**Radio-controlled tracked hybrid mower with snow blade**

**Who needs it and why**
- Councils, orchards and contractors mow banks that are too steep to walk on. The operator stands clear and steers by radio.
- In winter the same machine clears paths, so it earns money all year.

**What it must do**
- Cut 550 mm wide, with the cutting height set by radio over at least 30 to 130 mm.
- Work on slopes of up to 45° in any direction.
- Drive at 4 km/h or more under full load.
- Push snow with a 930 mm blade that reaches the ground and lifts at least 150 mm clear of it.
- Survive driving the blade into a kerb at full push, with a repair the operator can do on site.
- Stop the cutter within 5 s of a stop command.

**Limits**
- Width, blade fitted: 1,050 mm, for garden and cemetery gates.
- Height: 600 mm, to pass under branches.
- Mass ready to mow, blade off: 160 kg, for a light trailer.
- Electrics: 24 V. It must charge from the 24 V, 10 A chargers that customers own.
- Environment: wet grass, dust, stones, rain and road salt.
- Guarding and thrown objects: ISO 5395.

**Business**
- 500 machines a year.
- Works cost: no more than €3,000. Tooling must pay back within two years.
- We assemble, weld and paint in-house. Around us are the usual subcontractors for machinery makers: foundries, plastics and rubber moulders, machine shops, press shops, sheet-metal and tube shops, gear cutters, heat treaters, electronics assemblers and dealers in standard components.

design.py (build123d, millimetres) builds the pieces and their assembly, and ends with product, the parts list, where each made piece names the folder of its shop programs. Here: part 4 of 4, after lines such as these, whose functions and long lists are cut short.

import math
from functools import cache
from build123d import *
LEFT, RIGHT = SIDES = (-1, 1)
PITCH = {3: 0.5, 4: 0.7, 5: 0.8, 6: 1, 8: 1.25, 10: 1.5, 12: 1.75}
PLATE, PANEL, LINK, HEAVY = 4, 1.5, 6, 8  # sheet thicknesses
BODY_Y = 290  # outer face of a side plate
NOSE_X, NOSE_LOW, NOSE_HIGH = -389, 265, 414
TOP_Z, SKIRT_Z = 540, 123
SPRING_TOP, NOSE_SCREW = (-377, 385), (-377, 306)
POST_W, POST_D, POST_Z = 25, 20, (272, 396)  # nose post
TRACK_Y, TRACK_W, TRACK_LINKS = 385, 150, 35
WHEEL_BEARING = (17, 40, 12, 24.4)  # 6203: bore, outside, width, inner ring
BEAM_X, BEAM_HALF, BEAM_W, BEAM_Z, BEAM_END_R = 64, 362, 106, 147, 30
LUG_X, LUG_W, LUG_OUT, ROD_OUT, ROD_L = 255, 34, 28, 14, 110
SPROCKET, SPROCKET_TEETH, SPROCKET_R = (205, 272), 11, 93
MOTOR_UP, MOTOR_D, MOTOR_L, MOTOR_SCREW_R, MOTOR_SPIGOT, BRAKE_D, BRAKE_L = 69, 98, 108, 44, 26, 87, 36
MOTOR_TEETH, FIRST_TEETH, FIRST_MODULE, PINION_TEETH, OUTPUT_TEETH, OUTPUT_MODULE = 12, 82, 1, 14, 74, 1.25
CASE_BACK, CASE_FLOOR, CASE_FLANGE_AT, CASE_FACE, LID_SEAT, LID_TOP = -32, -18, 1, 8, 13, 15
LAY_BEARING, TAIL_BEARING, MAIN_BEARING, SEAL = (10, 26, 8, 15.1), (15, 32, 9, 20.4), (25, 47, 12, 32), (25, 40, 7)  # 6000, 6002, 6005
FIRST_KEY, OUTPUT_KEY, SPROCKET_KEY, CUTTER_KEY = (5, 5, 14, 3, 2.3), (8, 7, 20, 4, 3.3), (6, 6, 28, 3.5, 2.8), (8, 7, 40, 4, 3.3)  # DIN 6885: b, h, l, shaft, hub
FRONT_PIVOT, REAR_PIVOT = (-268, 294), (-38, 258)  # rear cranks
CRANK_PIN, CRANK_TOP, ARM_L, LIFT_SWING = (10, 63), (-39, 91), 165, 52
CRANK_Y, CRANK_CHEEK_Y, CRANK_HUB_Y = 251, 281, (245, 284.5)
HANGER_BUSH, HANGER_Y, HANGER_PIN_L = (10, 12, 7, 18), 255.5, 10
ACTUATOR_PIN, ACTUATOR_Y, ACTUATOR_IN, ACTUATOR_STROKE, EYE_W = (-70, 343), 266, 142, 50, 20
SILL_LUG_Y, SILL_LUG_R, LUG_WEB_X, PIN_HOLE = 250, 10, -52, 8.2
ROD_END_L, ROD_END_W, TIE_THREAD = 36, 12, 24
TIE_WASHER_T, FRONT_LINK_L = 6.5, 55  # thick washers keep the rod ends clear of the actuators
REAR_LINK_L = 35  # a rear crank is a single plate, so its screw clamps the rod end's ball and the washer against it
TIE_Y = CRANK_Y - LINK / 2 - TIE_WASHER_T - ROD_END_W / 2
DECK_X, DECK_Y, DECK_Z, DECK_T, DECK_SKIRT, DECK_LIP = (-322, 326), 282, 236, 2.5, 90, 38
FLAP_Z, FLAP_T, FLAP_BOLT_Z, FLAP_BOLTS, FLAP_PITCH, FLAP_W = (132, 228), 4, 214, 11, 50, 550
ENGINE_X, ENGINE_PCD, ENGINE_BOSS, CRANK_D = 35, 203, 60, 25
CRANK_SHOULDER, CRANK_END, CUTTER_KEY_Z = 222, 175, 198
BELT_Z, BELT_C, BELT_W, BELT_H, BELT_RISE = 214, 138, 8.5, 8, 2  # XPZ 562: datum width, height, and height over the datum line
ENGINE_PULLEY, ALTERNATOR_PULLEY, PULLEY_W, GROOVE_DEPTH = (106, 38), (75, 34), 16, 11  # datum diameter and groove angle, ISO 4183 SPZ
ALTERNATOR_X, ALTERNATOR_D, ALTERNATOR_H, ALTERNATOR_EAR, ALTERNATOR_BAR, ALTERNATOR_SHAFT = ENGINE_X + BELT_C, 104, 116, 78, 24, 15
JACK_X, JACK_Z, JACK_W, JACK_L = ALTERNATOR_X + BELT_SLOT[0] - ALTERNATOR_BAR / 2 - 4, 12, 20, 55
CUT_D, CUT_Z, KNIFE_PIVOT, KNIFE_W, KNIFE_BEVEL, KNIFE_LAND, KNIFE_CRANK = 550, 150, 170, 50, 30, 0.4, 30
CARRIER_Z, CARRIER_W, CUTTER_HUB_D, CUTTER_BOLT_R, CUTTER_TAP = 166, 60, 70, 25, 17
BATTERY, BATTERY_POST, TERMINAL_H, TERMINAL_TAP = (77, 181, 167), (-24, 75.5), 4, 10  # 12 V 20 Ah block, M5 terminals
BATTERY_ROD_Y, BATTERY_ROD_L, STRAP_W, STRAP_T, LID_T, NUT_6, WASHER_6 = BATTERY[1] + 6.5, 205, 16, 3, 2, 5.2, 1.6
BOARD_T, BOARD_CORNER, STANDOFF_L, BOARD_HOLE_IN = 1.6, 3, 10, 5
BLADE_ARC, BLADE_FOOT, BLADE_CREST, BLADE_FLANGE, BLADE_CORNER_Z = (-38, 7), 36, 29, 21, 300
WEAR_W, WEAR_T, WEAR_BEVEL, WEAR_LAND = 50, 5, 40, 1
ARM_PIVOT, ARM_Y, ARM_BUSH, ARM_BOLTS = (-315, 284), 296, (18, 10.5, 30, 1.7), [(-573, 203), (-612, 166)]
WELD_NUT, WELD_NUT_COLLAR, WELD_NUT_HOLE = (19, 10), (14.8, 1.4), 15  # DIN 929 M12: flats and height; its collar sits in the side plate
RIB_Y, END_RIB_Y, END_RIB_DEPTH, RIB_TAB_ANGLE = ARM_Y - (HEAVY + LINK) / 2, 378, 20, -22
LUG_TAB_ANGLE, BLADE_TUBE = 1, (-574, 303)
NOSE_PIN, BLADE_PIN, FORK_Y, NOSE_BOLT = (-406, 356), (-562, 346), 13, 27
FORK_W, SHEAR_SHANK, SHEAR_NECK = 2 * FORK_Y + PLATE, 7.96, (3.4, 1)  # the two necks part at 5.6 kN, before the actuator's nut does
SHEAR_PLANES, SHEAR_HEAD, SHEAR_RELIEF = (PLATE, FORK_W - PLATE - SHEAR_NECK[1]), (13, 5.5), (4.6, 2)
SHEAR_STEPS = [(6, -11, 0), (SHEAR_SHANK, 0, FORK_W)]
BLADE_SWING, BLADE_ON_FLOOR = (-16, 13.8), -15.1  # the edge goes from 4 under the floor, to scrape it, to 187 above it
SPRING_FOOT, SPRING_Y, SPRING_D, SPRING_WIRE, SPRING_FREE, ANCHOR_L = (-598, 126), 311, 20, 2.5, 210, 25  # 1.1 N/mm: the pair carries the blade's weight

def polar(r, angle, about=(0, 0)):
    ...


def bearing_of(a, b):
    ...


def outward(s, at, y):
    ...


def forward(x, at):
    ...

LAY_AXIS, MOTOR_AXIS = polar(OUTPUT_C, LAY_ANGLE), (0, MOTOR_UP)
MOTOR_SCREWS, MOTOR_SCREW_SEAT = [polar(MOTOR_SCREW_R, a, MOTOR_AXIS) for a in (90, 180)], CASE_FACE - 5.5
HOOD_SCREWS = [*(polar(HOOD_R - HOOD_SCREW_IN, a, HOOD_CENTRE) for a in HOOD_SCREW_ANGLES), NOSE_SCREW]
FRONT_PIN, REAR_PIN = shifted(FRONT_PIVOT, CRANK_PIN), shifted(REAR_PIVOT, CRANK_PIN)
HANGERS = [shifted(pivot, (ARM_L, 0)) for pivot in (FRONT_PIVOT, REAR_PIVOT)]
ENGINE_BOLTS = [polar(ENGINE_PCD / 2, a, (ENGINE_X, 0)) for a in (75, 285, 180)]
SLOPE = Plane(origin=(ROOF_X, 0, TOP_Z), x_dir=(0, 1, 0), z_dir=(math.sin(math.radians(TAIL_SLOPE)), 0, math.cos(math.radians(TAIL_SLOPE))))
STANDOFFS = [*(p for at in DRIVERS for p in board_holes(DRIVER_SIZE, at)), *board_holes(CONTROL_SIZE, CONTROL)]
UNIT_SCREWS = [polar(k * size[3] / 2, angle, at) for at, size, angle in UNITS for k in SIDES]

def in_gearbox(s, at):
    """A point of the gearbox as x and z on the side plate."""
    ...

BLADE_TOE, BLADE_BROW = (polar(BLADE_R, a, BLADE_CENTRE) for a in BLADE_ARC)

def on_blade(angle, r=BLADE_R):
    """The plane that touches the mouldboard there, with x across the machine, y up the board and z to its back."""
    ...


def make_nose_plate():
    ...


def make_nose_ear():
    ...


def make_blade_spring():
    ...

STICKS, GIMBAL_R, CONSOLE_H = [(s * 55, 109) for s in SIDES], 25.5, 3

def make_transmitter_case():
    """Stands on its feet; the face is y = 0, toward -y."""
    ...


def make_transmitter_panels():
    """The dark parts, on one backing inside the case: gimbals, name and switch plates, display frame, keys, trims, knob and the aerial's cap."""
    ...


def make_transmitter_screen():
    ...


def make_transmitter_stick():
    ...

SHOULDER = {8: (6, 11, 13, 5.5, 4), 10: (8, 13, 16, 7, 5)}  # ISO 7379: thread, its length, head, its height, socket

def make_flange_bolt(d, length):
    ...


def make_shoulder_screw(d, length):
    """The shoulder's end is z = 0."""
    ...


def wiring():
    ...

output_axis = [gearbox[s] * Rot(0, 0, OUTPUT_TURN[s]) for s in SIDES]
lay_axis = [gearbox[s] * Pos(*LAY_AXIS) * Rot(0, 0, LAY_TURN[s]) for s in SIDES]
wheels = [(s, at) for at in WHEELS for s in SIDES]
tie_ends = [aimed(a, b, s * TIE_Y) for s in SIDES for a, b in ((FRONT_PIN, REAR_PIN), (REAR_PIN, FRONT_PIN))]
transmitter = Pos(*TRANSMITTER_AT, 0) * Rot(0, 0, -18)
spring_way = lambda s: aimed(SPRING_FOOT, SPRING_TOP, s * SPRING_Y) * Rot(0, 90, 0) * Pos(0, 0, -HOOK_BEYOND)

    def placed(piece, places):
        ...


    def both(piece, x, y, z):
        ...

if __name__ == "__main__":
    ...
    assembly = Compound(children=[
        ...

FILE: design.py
        forward(NOSE_X, (0, NOSE_PIN[1])) * make_nose_plate(),  # Nose plate-1
        *both(make_nose_ear(), NOSE_PIN[0], FORK_Y, NOSE_PIN[1]),  # Nose ear
        *placed(make_flange_bolt(6, 20), [forward(NOSE_X - PLATE, (0, NOSE_PIN[1] + k * NOSE_BOLT)) for k in SIDES]),  # Nose bolt
        *placed(make_shoulder_screw(8, ANCHOR_L), [outward(s, at, y) for at, y in ((SPRING_TOP, BODY_Y), (SPRING_FOOT, RIB_Y + LINK / 2)) for s in SIDES]),  # Spring anchor
        *placed(make_blade_spring(), [spring_way(s) for s in SIDES]),  # Blade spring
        transmitter * make_transmitter_case(),  # Transmitter case-1
        transmitter * make_transmitter_panels(),  # Transmitter panels-1
        transmitter * outward(LEFT, (0, 32), 2) * make_transmitter_screen(),  # Transmitter screen-1
        *placed(make_transmitter_stick(), [transmitter * outward(LEFT, at, 0) for at in STICKS]),  # Transmitter stick
    ])

    def named(piece, *numbers):
        return [f"{piece}-{n}" for n in numbers]

    def lot(k, *pieces):
        """The k-th lot of each piece, counted from 0; a piece is its name, or (name, copies in a lot)."""
        return [f"{name}-{k * count + n + 1}" for name, count in (p if isinstance(p, tuple) else (p, 1) for p in pieces) for n in range(count)]

    def made(material, finish, *names, **more):
        return {name: {"folder": name.lower().replace(" ", "_"), "material": material, "finish": finish, **more} for name in names}

    def unit(title, *parts):
        """The parts of one bought unit: (name, material, finish, grams), and threads if it has any."""
        return {p[0]: {"bought": title, "material": p[1], "finish": p[2], "grams": p[3], **({"threads": p[4]} if len(p) > 4 else {})} for p in parts}

    def standard(title, *names, **more):
        return {name: {"bought": title, **more} for name in names}

    def thread(male, d, start, end, pitch=None):
        return {"male": male, "d": d, "pitch": pitch or PITCH[d], "from": list(start), "to": list(end)}

    def flange_bolts(d, length, *names, finish="yellow zinc steel"):
        grams = round(0.011 * d**3 + 0.0062 * d * d * length, 1)
        return unit(f"hex flange bolt M{d} x {length}, class 8.8, zinc plated, DIN 6921", *[(name, "steel, class 8.8", finish, grams, [thread(True, d, (0, 0, 0), (0, 0, -length))]) for name in names])

    def shoulder_screws(d, length, name, finish="blackened steel"):
        size, long = SHOULDER[d][:2]
        return unit(f"shoulder screw {d} x {length}, M{size}, ISO 7379, 12.9", (name, "alloy steel 12.9", finish, round(0.0062 * d * d * (length + 2.3 * d), 1), [thread(True, size, (0, 0, 0), (0, 0, -long))]))

    def ball_bearing(name, number, size, grams):
        return unit(f"sealed ball bearing {number}-2RS, {size[0]} x {size[1]} x {size[2]}", *[(f"{name} {ring} ring", "bearing steel", "bright steel", round(share * grams)) for ring, share in (("outer", 0.72), ("inner", 0.28))])

    def linear_actuator(name, rating):
        return unit(f"electric linear actuator 24 V, {rating}, stroke {ACTUATOR_STROKE}, with adjustable end switches",
                    (f"{name} housing", "aluminium and zinc", "aluminium", 350), (f"{name} motor", "steel", "#4a5560 paint", 250), (f"{name} end cap", "steel", "zinc steel", 20),
                    (f"{name} seal cap", "PA6", "black plastic", 10), (f"{name} rod", "stainless steel", "chrome", 150))

    def midi_fuse(name, amperes):
        return unit(f"MIDI fuse 32 V {amperes} A in a covered holder", (name, "PA6 and copper", "black plastic", 35))

    def parallel_key(key, *names):
        return unit(f"parallel key DIN6885 A {key[0]} x {key[1]} x {key[2]}, steel C45", *[(name, "steel C45", "bright steel", round(0.0073 * key[0] * key[1] * key[2], 1)) for name in names])

    def put(copies, way=None, travel=60, **more):
        return {"put": [copies] if isinstance(copies, str) else copies, **({"from": list(way), "travel": travel} if way else {}), **more}

    def group(name, steps, way, travel):
        return [{"group": name, "steps": steps}, put("@" + name, way, travel)]

    def point(at, y=0):
        return [at[0], y, at[1]]

    def hinge(name, on, at, y=0, axis=(0, 1, 0), **more):
        return {"name": name, "type": "hinge", "on": on, "moves": name, "at": point(at, y), "axis": list(axis), **more}

    ABOVE, BELOW, AHEAD, BEHIND = (0, 0, 1), (0, 0, -1), (-1, 0, 0), (1, 0, 0)
    HANDS = [(0, LEFT, "left"), (1, RIGHT, "right")]
    WHEEL_NAMES = [f"{hand} {station}" for station in ("front idler", "rear idler", "roller") for _, _, hand in HANDS]
    WHEEL_COPIES = named("Idler", 1, 2, 3, 4) + named("Middle roller", 1, 2)
    MOTOR = ("Motor flange", "Motor stator", "Motor brush end", "Motor brake", "Motor rotor")
    ACTUATOR = ("Actuator housing", "Actuator motor", "Actuator end cap", "Actuator seal cap")
    BLADE_ACTUATOR = lot(0, *(f"Blade {name.lower()}" for name in ACTUATOR))
    ENGINE = lot(0, "Engine crankcase", "Engine shroud", "Engine brake", "Engine recoil starter", "Engine fuel tank", "Engine air cleaner", "Engine silencer")
    TRANSMITTER = lot(0, "Transmitter case", "Transmitter panels", "Transmitter screen", ("Transmitter stick", 2))
    RED, BLACK, S235, S355 = "#d8232a paint", "#17181b paint", "mild steel S235", "structural steel S355"
    GEAR_RATIO = FIRST_TEETH / MOTOR_TEETH * OUTPUT_TEETH / PINION_TEETH

    def rings(bearing, number):
        return [f"{bearing} outer ring-{number}", f"{bearing} inner ring-{number}"]

    def stroke(fixed, pivot, pin, swing):
        """How far an actuator's rod moves from the drawn pose when its crank turns by swing about +y."""
        return round(math.dist(fixed, polar(math.dist(pivot, pin), bearing_of(pivot, pin) - swing, pivot)) - math.dist(fixed, pin), 1)

    def rod_slide(name, on, rear, front, y, ends):
        way = Vector(*point(front)) - Vector(*point(rear))
        return {"name": name, "type": "slide", "on": on, "moves": name, "at": point(front, y), "axis": list(way.normalized()), "range": sorted(ends)}

    DECK_STROKE = stroke(ACTUATOR_PIN, FRONT_PIVOT, FRONT_PIN, LIFT_SWING)
    BLADE_STROKE = [stroke(NOSE_PIN, ARM_PIVOT, BLADE_PIN, swing) for swing in BLADE_SWING]

    def frame_steps():
        steps = [put("Left side plate-1"), put(["Left sill-1", "Arm pivot nut-1", *named("Clip stud", 1, 2)], (0, 1, 0)), put("Lug web-1", ABOVE), put(["Nose tube-1", *named("Cross tube", 1, 2)], (0, 1, 0)),
                 put("Nose post-1", AHEAD), put("Battery tray-1", BELOW, 200),
                 *group("box tray", [put("Box tray-1"), put("Box nut-4", BEHIND, 20)], BEHIND, 250),
                 *group("rear cover", [put("Rear cover-1"), put(named("Box nut", 1, 2, 3), AHEAD, 30)], BEHIND, 60),
                 *group("right side", [put("Right side plate-1"), put(["Right sill-1", "Arm pivot nut-2", *named("Clip stud", 3, 4)], (0, -1, 0)), put("Lug web-2", ABOVE)], (0, 1, 0), 80),
                 put(named("Roof ledge", 1, 2), ABOVE, 100)]
        for k, s, hand in HANDS:
            steps += group(f"{hand} beam", [put(lot(k, "Track beam")), put(lot(k, "Beam cheek", "Beam tube"), BELOW), put(named("Tensioner lug", k + 1, k + 3), (0, s, 0))], (0, s, 0), 60)
            steps += [put(lot(k, "Front gusset", "Rear gusset"), (0, s, 0), 200)]
        return steps + [put(named("Battery nut", 1, 2), BELOW, 150)]

    def drive_steps(k, s, hand):
        out, back = (0, s, 0), (0, -s, 0)
        pinion = [put(lot(k, "Pinion shaft")), put(lot(k, "First gear key"), Plane(lay_axis[k]).x_dir, 20), put(lot(k, "First gear"), back),
                  put(rings("Pinion bearing", 2 * k + 1), back), put(rings("Pinion bearing", 2 * k + 2), out)]
        output = [put(lot(k, "Output shaft")), put(lot(k, "Output gear key"), Plane(output_axis[k]).x_dir, 20), put(lot(k, "Output gear"), back, 70),
                  put(rings("Tail bearing", k + 1), back), put(rings("Main bearing", k + 1), out, 90)]
        train = [*pinion, *group(f"{hand} output shaft", output, (output_axis[k].position - lay_axis[k].position).normalized(), 60)]  # the bearings go on the shafts, and these into the case in mesh
        bench = [put(lot(k, "Gear case")), put(lot(k, ("Cover dowel", 2)), out), *group(f"{hand} gear train", train, out, 80), put(lot(k, "Gear cover"), out, 120), put(lot(k, ("Gear cover screw", 5)), out),
                 put(lot(k, "Output seal"), out), put(lot(k, *MOTOR), back), put(lot(k, ("Long motor screw", 2)), out), put(lot(k, "Short motor screw"), back, 160)]
        return [*group(f"{hand} geared motor", bench, out, 380), put(lot(k, ("Gear case bolt", 4)), out, 180), put(lot(k, ("Gear case nut", 4)), back, 30),
                put(lot(k, "Sprocket key"), Plane(output_axis[k]).x_dir, 20), put(lot(k, "Sprocket"), out, 120), put(lot(k, "Sprocket washer"), out, 80), put(lot(k, "Sprocket screw"), out, 100)]

    def wheel_steps(k):
        s, at = wheels[k]
        out, back, end = (0, s, 0), (0, -s, 0), AHEAD if at[0] < BEAM_X else BEHIND
        bench = [put(WHEEL_COPIES[k]), put(rings("Wheel bearing", 2 * k + 1), out), put(rings("Wheel bearing", 2 * k + 2), out), put(lot(k, "Wheel circlip"), out),
                 put(f"Wheel spacer-{2 * k + 1}", back), put(f"Wheel spacer-{2 * k + 2}", out)]
        steps = [*group(WHEEL_NAMES[k], bench, BELOW, 160), put(lot(k, "Wheel axle"), out, 150), put(lot(k, "Axle washer"), back, 40), put(lot(k, "Inner axle bolt"), back, 40)]
        if k < 4:
            near, far = lot(k, ("Tensioner nut", 2))[::1 if end == AHEAD else -1]
            bench = [put(lot(k, "Tensioner yoke")), put(lot(k, "Tensioner rod"), -Vector(end)), put(near, -Vector(end))]
            steps += [*group(WHEEL_NAMES[k] + " tensioner", bench, end, 200), put(far, -Vector(end), 50)]
        return steps + [put(lot(k, "Outer axle bolt"), out, 60)]

    def lift_steps():
        rocker, steps = [put("Cross shaft-1")], []
        for k, s, hand in HANDS:
            out, back = (0, s, 0), (0, -s, 0)
            rocker += [put(lot(k, "Front crank"), out), put(lot(k, "Crank hub"), out), put(lot(k, "Crank cheek"), out)]
            bench = [put(lot(k, "Rear crank")), put(lot(k + 2, "Crank hub"), out), put(f"Crank bush-{2 * k + 5}", back), put(f"Crank bush-{2 * k + 6}", out), put(lot(k + 2, "Hanger bush"), out)]
            steps += group(f"{hand} rear crank", bench, BELOW, 330)
        for k, s, hand in HANDS:
            rocker += [put(f"Crank bush-{2 * k + 1}", (0, -s, 0)), put(f"Crank bush-{2 * k + 2}", (0, s, 0)), put(lot(k, "Hanger bush"), (0, s, 0))]
        steps += group("rocker", rocker, ABOVE, 300)
        for k, s, hand in HANDS:
            steps += [put(named("Crank pin", k + 1, k + 3), (0, -s, 0)), put(named("Crank pin bolt", k + 1, k + 3), (0, s, 0), 200)]
        deck = [put("Deck pan-1"), put(lot(0, ("Front hanger", 2), ("Rear hanger", 2), ("Jack lug", 2), ("Guard nut", 4)), ABOVE),
                put(named("Jack nut", 1, 2), AHEAD), put(named("Jack screw", 1, 2), AHEAD, 70)]
        for k, end in enumerate((AHEAD, BEHIND)):
            deck += [put(lot(k, "Debris flap"), end), put(lot(k, "Flap strip"), end), put(lot(k, ("Flap bolt", FLAP_BOLTS)), end), put(lot(k, ("Flap nut", FLAP_BOLTS)), -Vector(end), 30)]
        steps += group("deck", deck, BELOW, 320)
        for k, s, hand in HANDS:
            out, back, along = (0, s, 0), (0, -s, 0), Plane(tie_ends[2 * k]).x_dir
            bench = [put(lot(k, "Tie rod")), put(f"Tie rod nut-{2 * k + 1}", -along), put(f"Tie rod nut-{2 * k + 2}", along),
                     put(lot(2 * k, "Rod end body", "Rod end ball"), -along), put(lot(2 * k + 1, "Rod end body", "Rod end ball"), along)]
            steps += [put(named("Hanger screw", k + 1, k + 3), back), put(lot(k, "Actuator spacer"), ABOVE, 240), put(lot(k, *ACTUATOR, "Actuator rod"), ABOVE, 240), put(lot(k, "Actuator screw", "Front link screw"), out, 200),
                      put(lot(k, "Actuator nut"), back, 30), put(lot(k, ("Rod end washer", 2)), back, 40), *group(f"{hand} tie rod", bench, back, 60),
                      put(lot(k, "Rear link screw"), back, 40), put(lot(k, "Link nut"), back, 30), put(lot(k, "Rear link nut"), out, 15)]
        return steps

    def cutter_steps():
        knives = [put("Knife carrier-1"), put(named("Knife", 1, 2), BELOW), put(named("Knife bush", 1, 2), BELOW), put(named("Knife bolt", 1, 2), BELOW), put(named("Knife nut", 1, 2), ABOVE), put("Cutter hub-1", ABOVE), put(named("Carrier bolt", 1, 2), BELOW)]
        return [put(lot(0, "Alternator body", "Alternator rotor"), ABOVE, 400), put("Alternator key-1", BEHIND, 20), put("Alternator pulley-1", BELOW, 250), put("Alternator washer-1", BELOW, 220), put("Alternator nut-1", BELOW, 220),
                *group("engine", [put(ENGINE + ["Engine crankshaft-1"]), put("Cutter key-1", BEHIND, 20)], ABOVE, 400), put(lot(0, ("Engine bolt", 5)), BELOW, 270), put("Engine pulley-1", BELOW, 250),
                put("V-belt-1", in_place="wound"), put("Belt guard-1", BELOW, 250), put(lot(0, ("Guard screw", 4)), BELOW, 250), *group("cutter", knives, BELOW, 220), put("Cutter bolt-1", BELOW, 220)]

    def electric_steps():
        plate = [put("Controller plate-1"), put(lot(0, ("Standoff", len(STANDOFFS))), AHEAD), put(lot(0, ("Controller nut", 4), ("Heat pad", 2)), BEHIND),
                 put(lot(0, ("Driver board", 2), "Control board", "Breaker", "Minus block", "Contactor", "Receiver", "Alternator fuse", "Control fuse", ("Driver fuse", 2)), BEHIND),
                 put(lot(0, ("Board screw", len(STANDOFFS)), ("Unit screw", len(UNIT_SCREWS))), BEHIND)]
        roof = [put("Box roof-1"), put("Pilot lamp-1", SLOPE.z_dir, 80), put("Panel ring-6", -SLOPE.z_dir, 50)]
        return [put(lot(0, "Stop button", ("Push button", 3), "Key switch", "Light switch", "Battery meter", "Aerial"), BEHIND, 80), put(lot(0, ("Panel ring", 5), "Aerial nut"), AHEAD),
                put(named("Wall grommet", 1, 2), AHEAD, 20), {"group": "controller", "steps": plate}, put("@controller", path=[[15, 0, 0], [0, 0, 240]]), put(lot(0, ("Wall screw", 4)), AHEAD, 20),
                put("Fan-1", path=[[0, -20, 0], [0, 0, 200]]), put(lot(0, ("Fan screw", 4)), (0, 1, 0), 200), put(named("Vent nut", 7, 8, 9, 10), (0, -1, 0), 20),
                put(["Vent filter-1", "Charging socket-1"], (0, -1, 0), 220), put(lot(0, ("Vent screw", 6)), (0, -1, 0), 200), put(lot(0, ("Vent nut", 6)), path=[[0, 32, 0], [0, 0, 220]]),
                put("Battery-1", ABOVE, 320), put("Battery-2", ABOVE, 320), put(named("Battery rod", 1, 2), ABOVE, 320), put("Battery strap-1", ABOVE, 160), put(named("Strap nut", 1, 2), ABOVE, 160), put(named("Strap nut", 3, 4), ABOVE, 160),
                *[put(lot(k, (piece, 2)), (0, -s, 0), 30) for k, s, hand in HANDS for piece in ("Cable clip", "Clip nut")], put(lot(0, "Battery fuse", ("Battery lug", 2)), ABOVE, 160), put(lot(0, ("Terminal bolt", 4)), ABOVE, 160),
                put(named("Battery cover washer", 1, 2), ABOVE, 160), put("Battery cover-1", ABOVE, 160), put(named("Battery cover washer", 3, 4), ABOVE, 160),
                put(named("Battery cover nut", 1, 2), ABOVE, 160), put("Roof seal-1", ABOVE, 120),
                *group("roof", roof, ABOVE, 140), put("Wall screw-5", AHEAD, 20), put(named("Rear cover screw", 1, 2, 3), BEHIND)]

    def front_steps():
        hood = [put("Hood-1"), put("Hood mesh-1", (0.3, 0, -1)), put("Hood cheek-1", (0, -1, 0)), put("Hood cheek-2", (0, 1, 0)), put("Nose grommet-1", AHEAD),
                *[put(lot(k, "Lamp housing", "Lamp reflector", "Lamp lens"), AHEAD) for k in (0, 1)], put(named("Lamp nut", 1, 2), BEHIND, 30)]
        blade = [put("Mouldboard-1"), put("Wear strip-1", -on_blade(BLADE_ARC[0]).z_dir), put(named("Blade rib", 1, 2), on_blade(RIB_TAB_ANGLE).z_dir, 120), put(named("End rib", 1, 2), on_blade(BLADE_ARC[1]).z_dir),
                 put("Blade tube-1", BEHIND), put(named("Blade lug", 1, 2), on_blade(LUG_TAB_ANGLE).z_dir)]
        steps = [*group("hood", hood, AHEAD, 420), *group("nose bracket", [put("Nose plate-1"), put(named("Nose ear", 1, 2), AHEAD)], AHEAD, 60), put(named("Nose bolt", 1, 2), AHEAD)]
        for k, s, hand in HANDS:
            steps += [put(lot(k, ("Hood screw", 4), "Spring anchor"), (0, s, 0), 200)]
            blade += [put(lot(k, "Push arm"), BEHIND, 150), put(lot(k, ("Arm bolt", 2)), (0, s, 0), 50), put(lot(k, ("Arm nut", 2)), (0, -s, 0), 30), put(lot(k + 2, "Spring anchor"), (0, s, 0), 50), put(lot(k, "Arm bush"), (0, -s, 0), 30)]
        steps += [put([*BLADE_ACTUATOR, "Blade actuator rod-1"], AHEAD, 60), put("Fork screw-1", (0, 1, 0)), put("Actuator nut-3", (0, -1, 0), 30), *group("snow blade", blade, (-2, 0, -1), 200)]
        for k, s, hand in HANDS:
            steps += [put(lot(k, "Arm washer"), (0, s, 0), 180), put(lot(k, "Arm pivot bolt"), (0, s, 0), 220)]
        return steps + [put("Shear bolt-1", (0, 1, 0)), put("Actuator nut-4", (0, -1, 0), 30), put("Blade spring-1", (0, -1, 0), 180), put("Blade spring-2", (0, 1, 0), 180)]

    product = {
        "name": "Radio-controlled tracked mower with snow blade",
        "yearly": 500,
        "pieces": {
            **made(S235, RED, "Left sill", "Right sill", "Lug web", "Track beam", "Beam cheek", "Tensioner lug", "Battery tray"),
            **made(S355, RED, "Left side plate", "Right side plate", "Front gusset", "Rear gusset", "Cross tube", "Nose tube", "Beam tube"),
            **made(S355, BLACK, "Blade tube", folder="cross_tube"),
            **made("steel DC01", RED, "Box tray", "Box roof", "Roof ledge", "Rear cover", "Hood", "Hood mesh"),
            **made(S235, RED, "Nose post", threads=[thread(False, 6, *[(i * POST_D / 2, 0, NOSE_PIN[1] + k * NOSE_BOLT - POST_Z[0]) for i in SIDES]) for k in SIDES]),
            **made(S235, RED, "Hood cheek", threads=[thread(False, 6, point(at, -LINK / 2), point(at, LINK / 2)) for at in (*HOOD_SCREWS, SPRING_TOP)]),
            **made("ductile iron", "zinc steel", "Idler", "Middle roller"),
            **made("ductile iron", "#1d2429 paint", "Sprocket"),
            **made("steel C45", "zinc steel", "Wheel axle", "Crank pin", "Engine pulley", "Alternator pulley", "Cutter hub", "Knife bush", "Arm bush"),
            **made(S235, "zinc steel", "Wheel spacer", "Sprocket washer"),
            **made(S235, "blackened steel", "Tensioner yoke"),
            **made("aluminium A356", "aluminium", "Gear case", "Gear cover"),
            **made("alloy steel 42CrMo4", "bright steel", "Output shaft"),
            **made("case-hardening steel 16MnCr5", "bright steel", "Pinion shaft", "First gear", "Output gear"),
            **made(S235, BLACK, "Front crank", "Crank cheek", "Rear crank", "Crank hub", "Cross shaft", "Deck pan", "Front hanger", "Rear hanger", "Flap strip", "Belt guard", "Battery strap",
                   "Mouldboard", "Blade rib", "End rib", "Blade lug", "Push arm", "Nose plate", "Nose ear"),
            **made(S235, BLACK, "Jack lug", threads=[thread(False, 6, (0, -LINK / 2, JACK_Z), (0, LINK / 2, JACK_Z))]),
            **made(S355, BLACK, "Wear strip"),
            **made(S355, "zinc steel", "Knife carrier"),
            **made("free-cutting steel 11SMnPb30", "zinc steel", "Shear bolt", threads=[thread(True, 6, (0, 0, -SHEAR_RELIEF[1]), (0, 0, SHEAR_STEPS[0][1]))]),
            **made("ABS", "black plastic", "Battery cover"),
            **made("alloy steel 42CrMo4", "blackened steel", "Knife"),
            **made("stainless steel 303", "stainless steel", "Tie rod"),
            **made("rubber NR", "black rubber", "Debris flap"),
            **made("aluminium 5052-H32", "aluminium", "Controller plate"),
            **made("FR4", "green", "Driver board", "Control board"),
            **made("spring steel", "blackened steel", "Blade spring"),
            **unit("rubber track 150 x 60 x 35, with steel cords and drive links", ("Track", "rubber", "#2b2a2c rubber", 7400)),
            **unit("brushed DC motor 24 V 750 W 4000 rpm 39 A, 12-tooth pinion shaft, with 4 N m spring-applied brake",
                   ("Motor flange", "aluminium", "aluminium", 300, [thread(False, 5, (x, y - MOTOR_UP, CASE_BACK), (x, y - MOTOR_UP, CASE_BACK - 15)) for x, y in MOTOR_SCREWS]),
                   ("Motor stator", "steel and ferrite", BLACK, 1500), ("Motor brush end", "aluminium", "aluminium", 250), ("Motor brake", "steel and copper", BLACK, 820), ("Motor rotor", "steel and copper", "bright steel", 1350)),
            **linear_actuator("Actuator", "1500 N, 6 mm/s, self-locking to 3500 N"), **linear_actuator("Blade actuator", "3000 N, 3 mm/s, self-locking to 6000 N"),
            **unit("vertical-shaft four-stroke petrol engine 196 cc, 7.5 hp, shaft 25 mm, with tank, air cleaner, silencer, recoil starter and spring-applied flywheel brake with 24 V release",
                   ("Engine crankcase", "aluminium", "#3a3b3d paint", 6200, [thread(False, 8, (x - ENGINE_X, y, 0), (x - ENGINE_X, y, 24)) for x, y in ENGINE_BOLTS]),
                   ("Engine crankshaft", "steel", "bright steel", 4200, [thread(False, 10, (0, 0, CRANK_END - DECK_Z), (0, 0, CRANK_END - DECK_Z + 26))]), ("Engine shroud", "steel", "#b3121c paint", 600),
                   ("Engine brake", "steel and copper", "black plastic", 300), ("Engine recoil starter", "steel", BLACK, 550), ("Engine fuel tank", "HDPE", "black plastic", 400), ("Engine air cleaner", "PP", "#23262c plastic", 450), ("Engine silencer", "steel", BLACK, 900)),
            **unit("permanent-magnet alternator 28 V 1500 W with rectifier and regulator, shaft 15 mm",
                   ("Alternator body", "aluminium and copper", BLACK, 2700, [thread(False, 8, (0, s * ALTERNATOR_EAR, 0), (0, s * ALTERNATOR_EAR, ALTERNATOR_BAR)) for s in SIDES]),
                   ("Alternator rotor", "steel", "bright steel", 1300, [thread(True, 12, (0, 0, BELT_Z - PULLEY_W / 2 - DECK_Z + 0.5), (0, 0, BELT_Z - PULLEY_W / 2 - DECK_Z - 9))])),
            **standard("cogged V-belt XPZ 562, 9.7 x 8", "V-belt", material="rubber", finish="black rubber", grams=37),
            **unit("sealed lead-acid battery 12 V 20 Ah, 181 x 77 x 167, M5 terminals", ("Battery", "lead and ABS", "black plastic", 5900, [
                thread(False, 5, *[(BATTERY_POST[0], s * BATTERY_POST[1], BATTERY[2] + TERMINAL_H - deep) for deep in (0, TERMINAL_TAP)]) for s in SIDES])),
            **unit("bolt-down MIDI fuse 32 V 125 A, with slotted holes", ("Battery fuse", "copper and PA66", "pink plastic", 4)),
            **midi_fuse("Alternator fuse", 80), **midi_fuse("Driver fuse", 60), **midi_fuse("Control fuse", 23),
            **unit("tubular cable lug 16 mm2, M5, tinned", ("Battery lug", "copper", "tin", 6)),
            **unit("self-adhesive closed-cell EPDM foam tape 15 x 3", ("Roof seal", "foam", "black rubber", 6)),
            **unit("self-adhesive silicone thermal gap pad 64 x 36 x 5.5, 3 W/mK", ("Heat pad", "silicone", "grey rubber", 34)),
            **unit("2.4 GHz puck aerial, 46 x 14, M12 stem", ("Aerial", "ABS and brass", "black plastic", 40, [thread(True, 12, (0, 0, 0), (0, 0, -14))])),
            **unit("moulded loom clip for M5 studs, 16 mm loop", ("Cable clip", "PA6", "black plastic", 2)),
            **unit("weld stud M5 x 12, ISO 13918 PT, steel 4.8, copper plated", ("Clip stud", S235, "copper plated steel", 1.6, [thread(True, 5, (0, 0, 2), (0, 0, 12))])),
            **unit("all-metal prevailing torque nut M10, class 8, ISO 7042", ("Knife nut", "steel, class 8", "zinc steel", 11, [thread(False, 10, (0, 0, 0), (0, 0, 9))])),
            **unit("round LED headlamp 24 V 9 W, 76 mm, M12 stem", ("Lamp housing", "aluminium", BLACK, 60, [thread(True, 12, (0, 0, 0), (0, 0, -14))]), ("Lamp reflector", "ABS", "chrome", 20), ("Lamp lens", "PC", "clear", 20)),
            **unit("axial fan 80 x 80 x 25, 24 V 3 W, 64 m3/h", ("Fan", "PBT", "black plastic", 75)),
            **unit("louvred fan filter for 92 mm fans", ("Vent filter", "ABS", "black plastic", 35)),
            **unit("charging socket 24 V 10 A with flap", ("Charging socket", "PA6", "black plastic", 25)),
            **unit("DC circuit breaker and service switch 48 V 125 A", ("Breaker", "PA6", "black plastic", 110)),
            **unit("two-stud bus bar 150 A on an insulating base", ("Minus block", "PA6 and copper", "black plastic", 60)),
            **unit("DC contactor 150 A, 24 V coil", ("Contactor", "PA6 and copper", "black plastic", 330)),
            **unit("2.4 GHz seven-channel receiver 5 V with failsafe", ("Receiver", "ABS", "#1f4a35 plastic", 12)),
            **unit("latching mushroom stop switch for a 22 mm hole, one-piece, 1 NC + 1 NO, 24 V 10 A", ("Stop button", "PA6", "red plastic", 55, [thread(True, 22, (0, 0, -0.5), (0, 0, -13), 1.5)])),
            **unit("key switch 22 mm, 2 NO, 24 V 5 A", ("Key switch", "PA6 and brass", "chrome", 45, [thread(True, 22, (0, 0, -0.5), (0, 0, -13), 1.5)])),
            **unit("push button 22 mm, 1 NO, 24 V 3 A", ("Push button", "PA6", "#1c9a5a plastic", 25, [thread(True, 22, (0, 0, -0.5), (0, 0, -13), 1.5)])),
            **unit("pilot lamp 22 mm, green LED, 24 V", ("Pilot lamp", "PC", "#4fe06a plastic", 20, [thread(True, 22, (0, 0, -0.5), (0, 0, -13), 1.5)])),
            **unit("fixing ring M22 x 1.5", ("Panel ring", "PA6", "grey plastic", 3, [thread(False, 22, (0, 0, 0), (0, 0, 6), 1.5)])),
            **unit("snap-in lamp switch with rocker, 24 V 6 A", ("Light switch", "PA6", "red plastic", 4)),
            **unit("snap-in battery meter 24 V, 48 x 29", ("Battery meter", "ABS", "black plastic", 20)),
            **unit("2.4 GHz seven-channel two-stick radio transmitter with screen", ("Transmitter case", "ABS", "white plastic", 470), ("Transmitter panels", "ABS", "#2c3036 plastic", 60),
                   ("Transmitter screen", "glass", "#8fa3a3 plastic", 10), ("Transmitter stick", "aluminium", "brass", 4)),
            **unit("rubber grommet for a 40 mm hole, 40 x 32, 1.5 mm panel", ("Wall grommet", "rubber", "black rubber", 5)),
            **unit("rubber grommet for a 12 mm hole, 12 x 8, 1.5 mm panel", ("Nose grommet", "rubber", "black rubber", 1)),
            **unit("female rod end M8, bore 8, 10 kN", ("Rod end body", "zinc steel", "yellow zinc steel", 33, [thread(False, 8, (ROD_END_L, 0, 0), (ROD_END_L - 16, 0, 0))]), ("Rod end ball", "bearing steel", "chrome", 10)),
            **unit("flanged plain bush 16 x 18 x 12, flange 24, plastic", ("Crank bush", "PA6", "dark grey plastic", 1.3)),
            **unit("flanged plain bush 10 x 12 x 7, flange 18, plastic", ("Hanger bush", "PA6", "dark grey plastic", 0.6)),
            **unit("rotary shaft seal 25 x 40 x 7, type A, nbr", ("Output seal", "rubber", "black rubber", 12)),
            **standard("bore circlip DIN 472 40 x 1.75, groove 42.5 x 1.85", "Wheel circlip", material="spring steel", finish="blackened steel", grams=5, flexible=True),

            **unit("large washer ISO 7093 M10 x 30", ("Axle washer", "steel", "zinc steel", 12)),
            **unit("large washer ISO 7093 M6 x 18", ("Battery cover washer", "steel", "zinc steel", 2.8)),
            **unit("hexagon weld nut M12, DIN 929, plain steel", ("Arm pivot nut", S235, RED, 17, [thread(False, 12, (0, 0, -WELD_NUT_COLLAR[1]), (0, 0, WELD_NUT[1]))])),
            **unit("spacer sleeve 8.2 x 14 x 9", ("Actuator spacer", "PA6", "black plastic", 1)),
            **unit(f"steel distance washer {PIN_HOLE} x 14 x {TIE_WASHER_T}", ("Rod end washer", "steel", "zinc steel", 5)),
            **parallel_key(FIRST_KEY, "First gear key", "Alternator key"), **parallel_key(OUTPUT_KEY, "Output gear key"), **parallel_key(SPROCKET_KEY, "Sprocket key"), **parallel_key(CUTTER_KEY, "Cutter key"),
            **flange_bolts(6, 10, "Guard screw"), **flange_bolts(6, 12, "Hood screw"), **flange_bolts(6, 20, "Flap bolt", "Nose bolt", finish="zinc steel"), **flange_bolts(8, 20, "Carrier bolt"),
            **flange_bolts(8, 25, "Gear case bolt", "Engine bolt"), **flange_bolts(10, 20, "Outer axle bolt", "Inner axle bolt", "Crank pin bolt"), **flange_bolts(10, 25, "Knife bolt"), **flange_bolts(10, 30, "Cutter bolt", "Arm bolt"),
            **shoulder_screws(8, FRONT_LINK_L, "Front link screw"), **shoulder_screws(8, 40, "Actuator screw", "zinc steel"), **shoulder_screws(8, FORK_W, "Fork screw", "zinc steel"),
            **shoulder_screws(8, ANCHOR_L, "Spring anchor", "zinc steel"), **shoulder_screws(10, HANGER_PIN_L, "Hanger screw"),
            **ball_bearing("Wheel bearing", 6203, WHEEL_BEARING, 65), **ball_bearing("Pinion bearing", 6000, LAY_BEARING, 19),
            **ball_bearing("Tail bearing", 6002, TAIL_BEARING, 30), **ball_bearing("Main bearing", 6005, MAIN_BEARING, 80),
            **standard(f"ROD M10x{ROD_L}", "Tensioner rod", finish="blackened steel"), **standard("ISO4032 M10", "Tensioner nut", finish="blackened steel"),
            **standard("ISO4035 M12", "Lamp nut", "Aerial nut", "Alternator nut"), **standard("ISO7040 M5", "Clip nut"), **standard("ISO4017 M5x8", "Terminal bolt"), **standard("ISO4035 M8", "Tie rod nut"), **standard("ISO10511 M4", "Vent nut"),
            **standard("ISO7040 M6", "Link nut", "Actuator nut", "Flap nut", "Battery cover nut"), **standard("ISO7040 M8", "Gear case nut", "Rear link nut"), **standard("ISO7040 M10", "Arm nut"),
            **standard("ISO4762 M5x45", "Long motor screw", finish="zinc steel"), **standard("ISO4762 M5x16", "Short motor screw"), **standard("ISO4762 M8x25", "Sprocket screw", finish="zinc steel"),
            **standard(f"ISO4762 M8x{REAR_LINK_L}", "Rear link screw", finish="blackened steel"),
            **standard("ISO7380 M5x12", "Gear cover screw"), **standard("ISO7380 M5x10", "Wall screw", "Rear cover screw", finish="zinc steel"), **standard("ISO7380 M3x6", "Board screw"),
            **standard("ISO7380 M4x10", "Unit screw"), **standard("ISO7380 M4x35", "Fan screw", finish="zinc steel"), **standard("ISO7380 M4x16", "Vent screw", finish="zinc steel"),
            **standard(f"ROD M6x{BATTERY_ROD_L}", "Battery rod", finish="blackened steel"), **standard("ISO4032 M6", "Strap nut"), **standard("ISO4017 M12x30", "Arm pivot bolt", finish="blackened steel"), **standard("ISO7089 M12", "Arm washer", "Alternator washer"),
            **standard(f"ISO4017 M6x{JACK_L}", "Jack screw"), **standard("ISO4035 M6", "Jack nut"),
            **standard("ISO2338 5x12", "Cover dowel"), **standard("CLINCH M5", "Box nut", "Controller nut"), **standard("CLINCH M6", "Battery nut", "Guard nut"), **standard(f"STANDOFF M3x{STANDOFF_L}", "Standoff"),
        },
        "bodies": {
            "frame": ["Left side plate-1"],
            **{name: [WHEEL_COPIES[k], *lot(k, ("Wheel bearing outer ring", 2), "Wheel circlip")] for k, name in enumerate(WHEEL_NAMES)},
            **{f"{hand} sprocket": lot(k, "Sprocket", "Sprocket key", "Sprocket washer", "Sprocket screw", "Output shaft", "Output gear", "Output gear key", "Tail bearing inner ring", "Main bearing inner ring") for k, s, hand in HANDS},
            **{f"{hand} pinion shaft": lot(k, "Pinion shaft", "First gear", "First gear key", ("Pinion bearing inner ring", 2)) for k, s, hand in HANDS},
            **{f"{hand} rotor": lot(k, "Motor rotor") for k, s, hand in HANDS},
            "rocker": lot(0, "Cross shaft", ("Front crank", 2), ("Crank cheek", 2), ("Crank hub", 2), ("Crank bush", 4), ("Hanger bush", 2), ("Front link screw", 2), ("Link nut", 2))
            + [copy for k in (0, 2) for copy in lot(k, "Rod end ball", "Rod end washer")],
            **{f"{hand} rear crank": lot(k, "Rear crank", "Rear link screw", "Rear link nut") + lot(k + 2, "Crank hub", ("Crank bush", 2), "Hanger bush") + lot(2 * k + 1, "Rod end ball", "Rod end washer") for k, s, hand in HANDS},
            **{f"{hand} tie rod": lot(k, "Tie rod", ("Rod end body", 2), ("Tie rod nut", 2)) for k, s, hand in HANDS},
            **{f"{hand} actuator": lot(k, *ACTUATOR) for k, s, hand in HANDS},
            **{f"{hand} rod": lot(k, "Actuator rod") for k, s, hand in HANDS},
            "blade actuator": BLADE_ACTUATOR,
            "blade rod": ["Blade actuator rod-1"],
            "deck": ENGINE + lot(0, "Deck pan", ("Front hanger", 2), ("Rear hanger", 2), ("Hanger screw", 4), ("Debris flap", 2), ("Flap strip", 2), ("Flap bolt", 2 * FLAP_BOLTS), ("Flap nut", 2 * FLAP_BOLTS),
                                 "Alternator body", ("Jack lug", 2), ("Jack screw", 2), ("Jack nut", 2), "Belt guard", ("Guard nut", 4), ("Guard screw", 4), ("Engine bolt", 5), "V-belt"),
            "cutter": lot(0, "Engine crankshaft", "Engine pulley", "Cutter key", "Cutter hub", "Knife carrier", ("Carrier bolt", 2), "Cutter bolt", ("Knife bush", 2), ("Knife bolt", 2), ("Knife nut", 2)),
            **{f"{hand} knife": lot(k, "Knife") for k, s, hand in HANDS},
            "alternator": lot(0, "Alternator rotor", "Alternator pulley", "Alternator key", "Alternator washer", "Alternator nut"),
            "snow blade": lot(0, "Mouldboard", "Wear strip", "Blade tube", ("Blade rib", 2), ("End rib", 2), ("Blade lug", 2), ("Push arm", 2), ("Arm bolt", 4), ("Arm nut", 4)) + named("Spring anchor", 3, 4) + ["Shear bolt-1", "Actuator nut-4"],
        },
        "joins": [
            # MIG fillet welds, stitched on the thin panels; the mesh is spot welded, and the studs are shot on. The box's seams and the leads in its grommets are closed with sealant.
            # Screws without a lock nut get threadlocker; the gear cases are packed with grease and closed with liquid gasket.
            # Plastic bushes and seals come oversize for their press fit, and are drawn as fitted
            *[[plate, other, "weld"] for plate in ("Left side plate-1", "Right side plate-1") for other in ("Nose tube-1", "Cross tube-1", "Cross tube-2", "Box tray-1", "Rear cover-1")],
            *[[f"{hand.title()} side plate-1", other, "weld"] for k, s, hand in HANDS for other in (f"{hand.title()} sill-1", *lot(k, "Lug web", "Track beam", "Beam tube", "Front gusset", "Rear gusset", "Arm pivot nut", "Roof ledge", ("Clip stud", 2)))],
            *[[f"{hand.title()} sill-1", f"Lug web-{k + 1}", "weld"] for k, s, hand in HANDS],
            *[[f"Track beam-{k + 1}", other, "weld"] for k, s, hand in HANDS for other in (*lot(k, "Beam cheek", "Beam tube", "Front gusset", "Rear gusset"), *named("Tensioner lug", k + 1, k + 3))],
            ["Nose post-1", "Nose tube-1", "weld"], ["Battery tray-1", "Cross tube-1", "weld"], ["Rear cover-1", "Box tray-1", "weld"],
            *[["Roof seal-1", other, "glue"] for other in lot(0, "Rear cover", ("Roof ledge", 2))],
            *[[pad, "Controller plate-1", "glue"] for pad in lot(0, ("Heat pad", 2))],
            *[["Hood-1", other, "weld"] for other in lot(0, "Hood mesh", ("Hood cheek", 2))],
            *[[*lot(k, "Tensioner rod", "Tensioner yoke"), "weld"] for k in range(4)],
            *[[plate, other, "weld"] for k, s, hand in HANDS for plate in lot(k, "Front crank", "Crank cheek") for other in ("Cross shaft-1", f"Crank hub-{k + 1}")],
            *[[f"Rear crank-{k + 1}", f"Crank hub-{k + 3}", "weld"] for k, s, hand in HANDS],
            *[["Deck pan-1", other, "weld"] for other in lot(0, ("Front hanger", 2), ("Rear hanger", 2), ("Jack lug", 2))],
            *[["Mouldboard-1", other, "weld"] for other in lot(0, "Wear strip", ("Blade rib", 2), ("End rib", 2), ("Blade lug", 2))],
            *[["Blade tube-1", other, "weld"] for other in lot(0, ("Blade rib", 2), ("Blade lug", 2))],
            *[["Nose plate-1", ear, "weld"] for ear in named("Nose ear", 1, 2)],
            *[[ring, WHEEL_COPIES[k], "press"] for k in range(6) for ring in lot(k, ("Wheel bearing outer ring", 2))],
            *[[*pair, "press"] for k, s, hand in HANDS for pair in (
                lot(k, "First gear", "Pinion shaft"), lot(k, "Output gear", "Output shaft"),
                lot(k, "Tail bearing inner ring", "Output shaft"), lot(k, "Main bearing inner ring", "Output shaft"), lot(k, "Output seal", "Gear cover"),
                *zip(lot(k, ("Pinion bearing inner ring", 2)), lot(k, "Pinion shaft") * 2), *zip(lot(k, ("Cover dowel", 2)), lot(k, "Gear case") * 2))],
            *[[bush, f"Crank hub-{k + 1}", "press"] for k in range(4) for bush in lot(k, ("Crank bush", 2))],
            *[[f"Hanger bush-{k + 1}", plate, "press"] for k, plate in enumerate(lot(0, ("Front crank", 2), ("Rear crank", 2)))],
            *[[f"Box nut-{k + 1}", "Rear cover-1" if k < 3 else "Box tray-1", "press"] for k in range(4)],
            *[[nut, "Deck pan-1", "press"] for nut in lot(0, ("Guard nut", 4))],
            *[[copy, "Controller plate-1", "press"] for copy in lot(0, ("Controller nut", 4), ("Standoff", len(STANDOFFS)))],
            *[[nut, "Battery tray-1", "press"] for nut in named("Battery nut", 1, 2)],
            *[[copy, "Rear cover-1", "snap"] for copy in lot(0, "Light switch", "Battery meter")],
        ],
        # Each rod's range is the setting of its end switches. Both deck actuators run from one pair of relays, tied by the cross shaft
        "joints": [
            *[hinge(f"{hand} sprocket", "frame", SPROCKET, s * TRACK_Y) for k, s, hand in HANDS],
            *[hinge(f"{hand} pinion shaft", "frame", in_gearbox(s, LAY_AXIS), s * BODY_Y) for k, s, hand in HANDS],
            *[hinge(f"{hand} rotor", "frame", in_gearbox(s, MOTOR_AXIS), s * CRANK_Y) for k, s, hand in HANDS],
            *[hinge(name, "frame", at, s * TRACK_Y) for name, (s, at) in zip(WHEEL_NAMES, wheels)],
            hinge("rocker", "frame", FRONT_PIVOT, range=[0, LIFT_SWING]),
            hinge("deck", "rocker", HANGERS[0]),
            *[hinge(f"{hand} rear crank", "frame", REAR_PIVOT, s * CRANK_Y) for k, s, hand in HANDS],
            *[hinge(f"{hand} tie rod", "rocker", FRONT_PIN, s * TIE_Y) for k, s, hand in HANDS],
            *[hinge(f"{hand} actuator", "frame", ACTUATOR_PIN, s * ACTUATOR_Y) for k, s, hand in HANDS],
            *[rod_slide(f"{hand} rod", f"{hand} actuator", ACTUATOR_PIN, FRONT_PIN, s * ACTUATOR_Y, (DECK_STROKE, 0)) for k, s, hand in HANDS],
            hinge("cutter", "deck", (ENGINE_X, BELT_Z), axis=ABOVE),
            hinge("alternator", "deck", (ALTERNATOR_X, BELT_Z), axis=ABOVE),
            *[hinge(f"{hand} knife", "cutter", (ENGINE_X, CARRIER_Z), s * KNIFE_PIVOT, ABOVE) for k, s, hand in HANDS],
            hinge("snow blade", "frame", ARM_PIVOT, range=list(BLADE_SWING)),
            hinge("blade actuator", "frame", NOSE_PIN),
            rod_slide("blade rod", "blade actuator", NOSE_PIN, BLADE_PIN, 0, BLADE_STROKE),
        ],
        "loops": [
            *[{"between": pair, "at": point(at, s * y), "axis": [0, 1, 0]} for k, s, hand in HANDS for pair, at, y in (
                ([f"{hand} rod", "rocker"], FRONT_PIN, ACTUATOR_Y), ([f"{hand} tie rod", f"{hand} rear crank"], REAR_PIN, TIE_Y), ([f"{hand} rear crank", "deck"], HANGERS[1], CRANK_Y))],
            {"between": ["blade rod", "snow blade"], "at": point(BLADE_PIN), "axis": [0, 1, 0]},
        ],
        "couples": [
            *[{"follows": f"{hand} pinion shaft", "drive": f"{hand} sprocket", "ratio": -OUTPUT_TEETH / PINION_TEETH, "between": lot(k, "Pinion shaft", "Output gear")} for k, s, hand in HANDS],
            *[{"follows": f"{hand} rotor", "drive": f"{hand} pinion shaft", "ratio": -FIRST_TEETH / MOTOR_TEETH, "between": lot(k, "Motor rotor", "First gear")} for k, s, hand in HANDS],
            *[{"follows": name, "drive": f"{HANDS[k % 2][2]} sprocket", "between": [WHEEL_COPIES[k], f"Sprocket-{k % 2 + 1}"], "belt": f"Track-{k % 2 + 1}"} for k, name in enumerate(WHEEL_NAMES)],
            {"follows": "alternator", "drive": "cutter", "between": ["Alternator pulley-1", "Engine pulley-1"], "belt": "V-belt-1"},
        ],
        # Tracks: 1.8 N m at 39 A, or 2.36 N m at the drivers' 50 A limit, through 36.1 : 1 at 92%; 111 rpm is 4.4 km/h under full load, and the level gives 5.5 at 28 V.
        #   A slope of 45 degrees asks 54 N m without the snow blade and 59 with it, and the brakes hold 144. Straight uphill without it the machine stands to about 50 degrees by estimate; until the slope tests the tilt sensor stops it at 35
        # The blade's actuator has a lever of 105 to 38 on the arms, and bears 2.8 times the push on the edge at most. The actuators' brake is their self-locking screw
        # The flywheel brake, 6 N m, stops the cutter within 3 s
        "drives": [
            *[{"joint": f"{hand} sprocket", "by": lot(k, "Motor stator", "Motor rotor"), "rated": 59, "peak": 78, "speed": round(4000 * 6 / GEAR_RATIO), "brake": True} for k, s, hand in HANDS],
            *[{"joint": f"{hand} rod", "by": lot(k, "Actuator housing", "Actuator rod"), "rated": 1500, "peak": 1500, "speed": 6, "brake": True} for k, s, hand in HANDS],
            {"joint": "blade rod", "by": lot(0, "Blade actuator housing", "Blade actuator rod"), "rated": 3000, "peak": 3000, "speed": 3, "brake": True},
            {"joint": "cutter", "by": ["Engine crankcase-1", "Engine crankshaft-1"], "rated": 11, "peak": 13, "speed": 3000 * 6, "brake": True},
        ],
        "tools": [{"on": "Knife carrier-1", "at": [ENGINE_X, 0, CUT_Z], "payload_kg": 0}, {"on": "Wear strip-1", "at": point(polar(WEAR_W + 2, BLADE_ARC[0] - 90, BLADE_TOE)), "payload_kg": 0}],
        "springs": [{"copy": f"Blade spring-{k + 1}", "from": ["snow blade", point(SPRING_FOOT, s * SPRING_Y)], "to": ["frame", point(SPRING_TOP, s * SPRING_Y)]} for k, s, hand in HANDS],
        # 24 V battery rail, 16 mm2: two 12 V 20 Ah blocks in series through the 125 A fuse, and the 28 V 54 A alternator through its 80 A fuse, both ahead of the 125 A breaker
        # 24 V drive rail, 100 A: through the 150 A contactor and a 60 A fuse each to the driver boards' H-bridges (39 A, limit 50 A, 6 mm2), and on to the motors (2 x 6 mm2)
        # 24 V control rail, a 23 A fuse and 2.5 mm2 to the control board; there 10 A fuses for the charging socket and for the actuators, which four relays reverse (3 x 3 A, 2 x 1 mm2)
        # 24 V keyed rail, 3 A fuse, through the key switch: 5 V converter, fan, meter, and on low-side switches the lamps (2 x 0.4 A) and the pilot lamp. With the key off nothing draws current
        # 24 V stop rail, 3 A fuse, through the key switch and the stop button's NC contact: contactor's coil, track brakes (2 x 0.6 A), flywheel brake (0.5 A) and relays' coils;
        #   the button's NO contact and a fifth relay earth the ignition
        # 5 V, 1 A, from the control board's converter: controller, tilt sensor, receiver with its aerial, and the inputs of three buttons (reset, deck up, deck down) and the light switch
        # 12 V and 5 V, 0.1 A, on each driver board: gate drivers, current amplifier, limit comparator and thermal switch; two inputs, enable and current go to the controller on five cores
        "cables": wiring(),
        "beside": TRANSMITTER,
        # Tracks and belt are endless, and are levered on while their tensioners are slack
        "order": [*frame_steps(), *[step for side in HANDS for step in drive_steps(*side)], *[step for k in range(6) for step in wheel_steps(k)], *lift_steps(), *cutter_steps(), *electric_steps(),
                  put(named("Track", 1, 2), in_place="wound"), *front_steps(), put(TRANSMITTER, ABOVE, 200)],
        "show": [
            {"move": {"left rod": DECK_STROKE + 0.5, "cutter": -720}, "seconds": 1.5},
            {"move": {"left sprocket": -360, "right sprocket": -360, "cutter": -2160}, "seconds": 1.5, "steady": True},
            {"move": {"left rod": 0, "blade rod": stroke(NOSE_PIN, ARM_PIVOT, BLADE_PIN, BLADE_ON_FLOOR)}, "seconds": 1.2},
            {"move": {"left sprocket": -720, "right sprocket": -720}, "seconds": 1.2},
            {"move": {"blade rod": BLADE_STROKE[1] + 0.3, "left sprocket": -540, "right sprocket": -900}, "seconds": 1.2},
        ],
        "carries": [{"on": ["Wear strip-1"], "newtons": 1500, "way": list(BEHIND)}],  # what the drives can push at their limit
        "spec": {"grams": 143000, "volts": 24, "size": [None, None, TOP_Z]},  # the pieces add up to about 148 kg with the blade off
    }
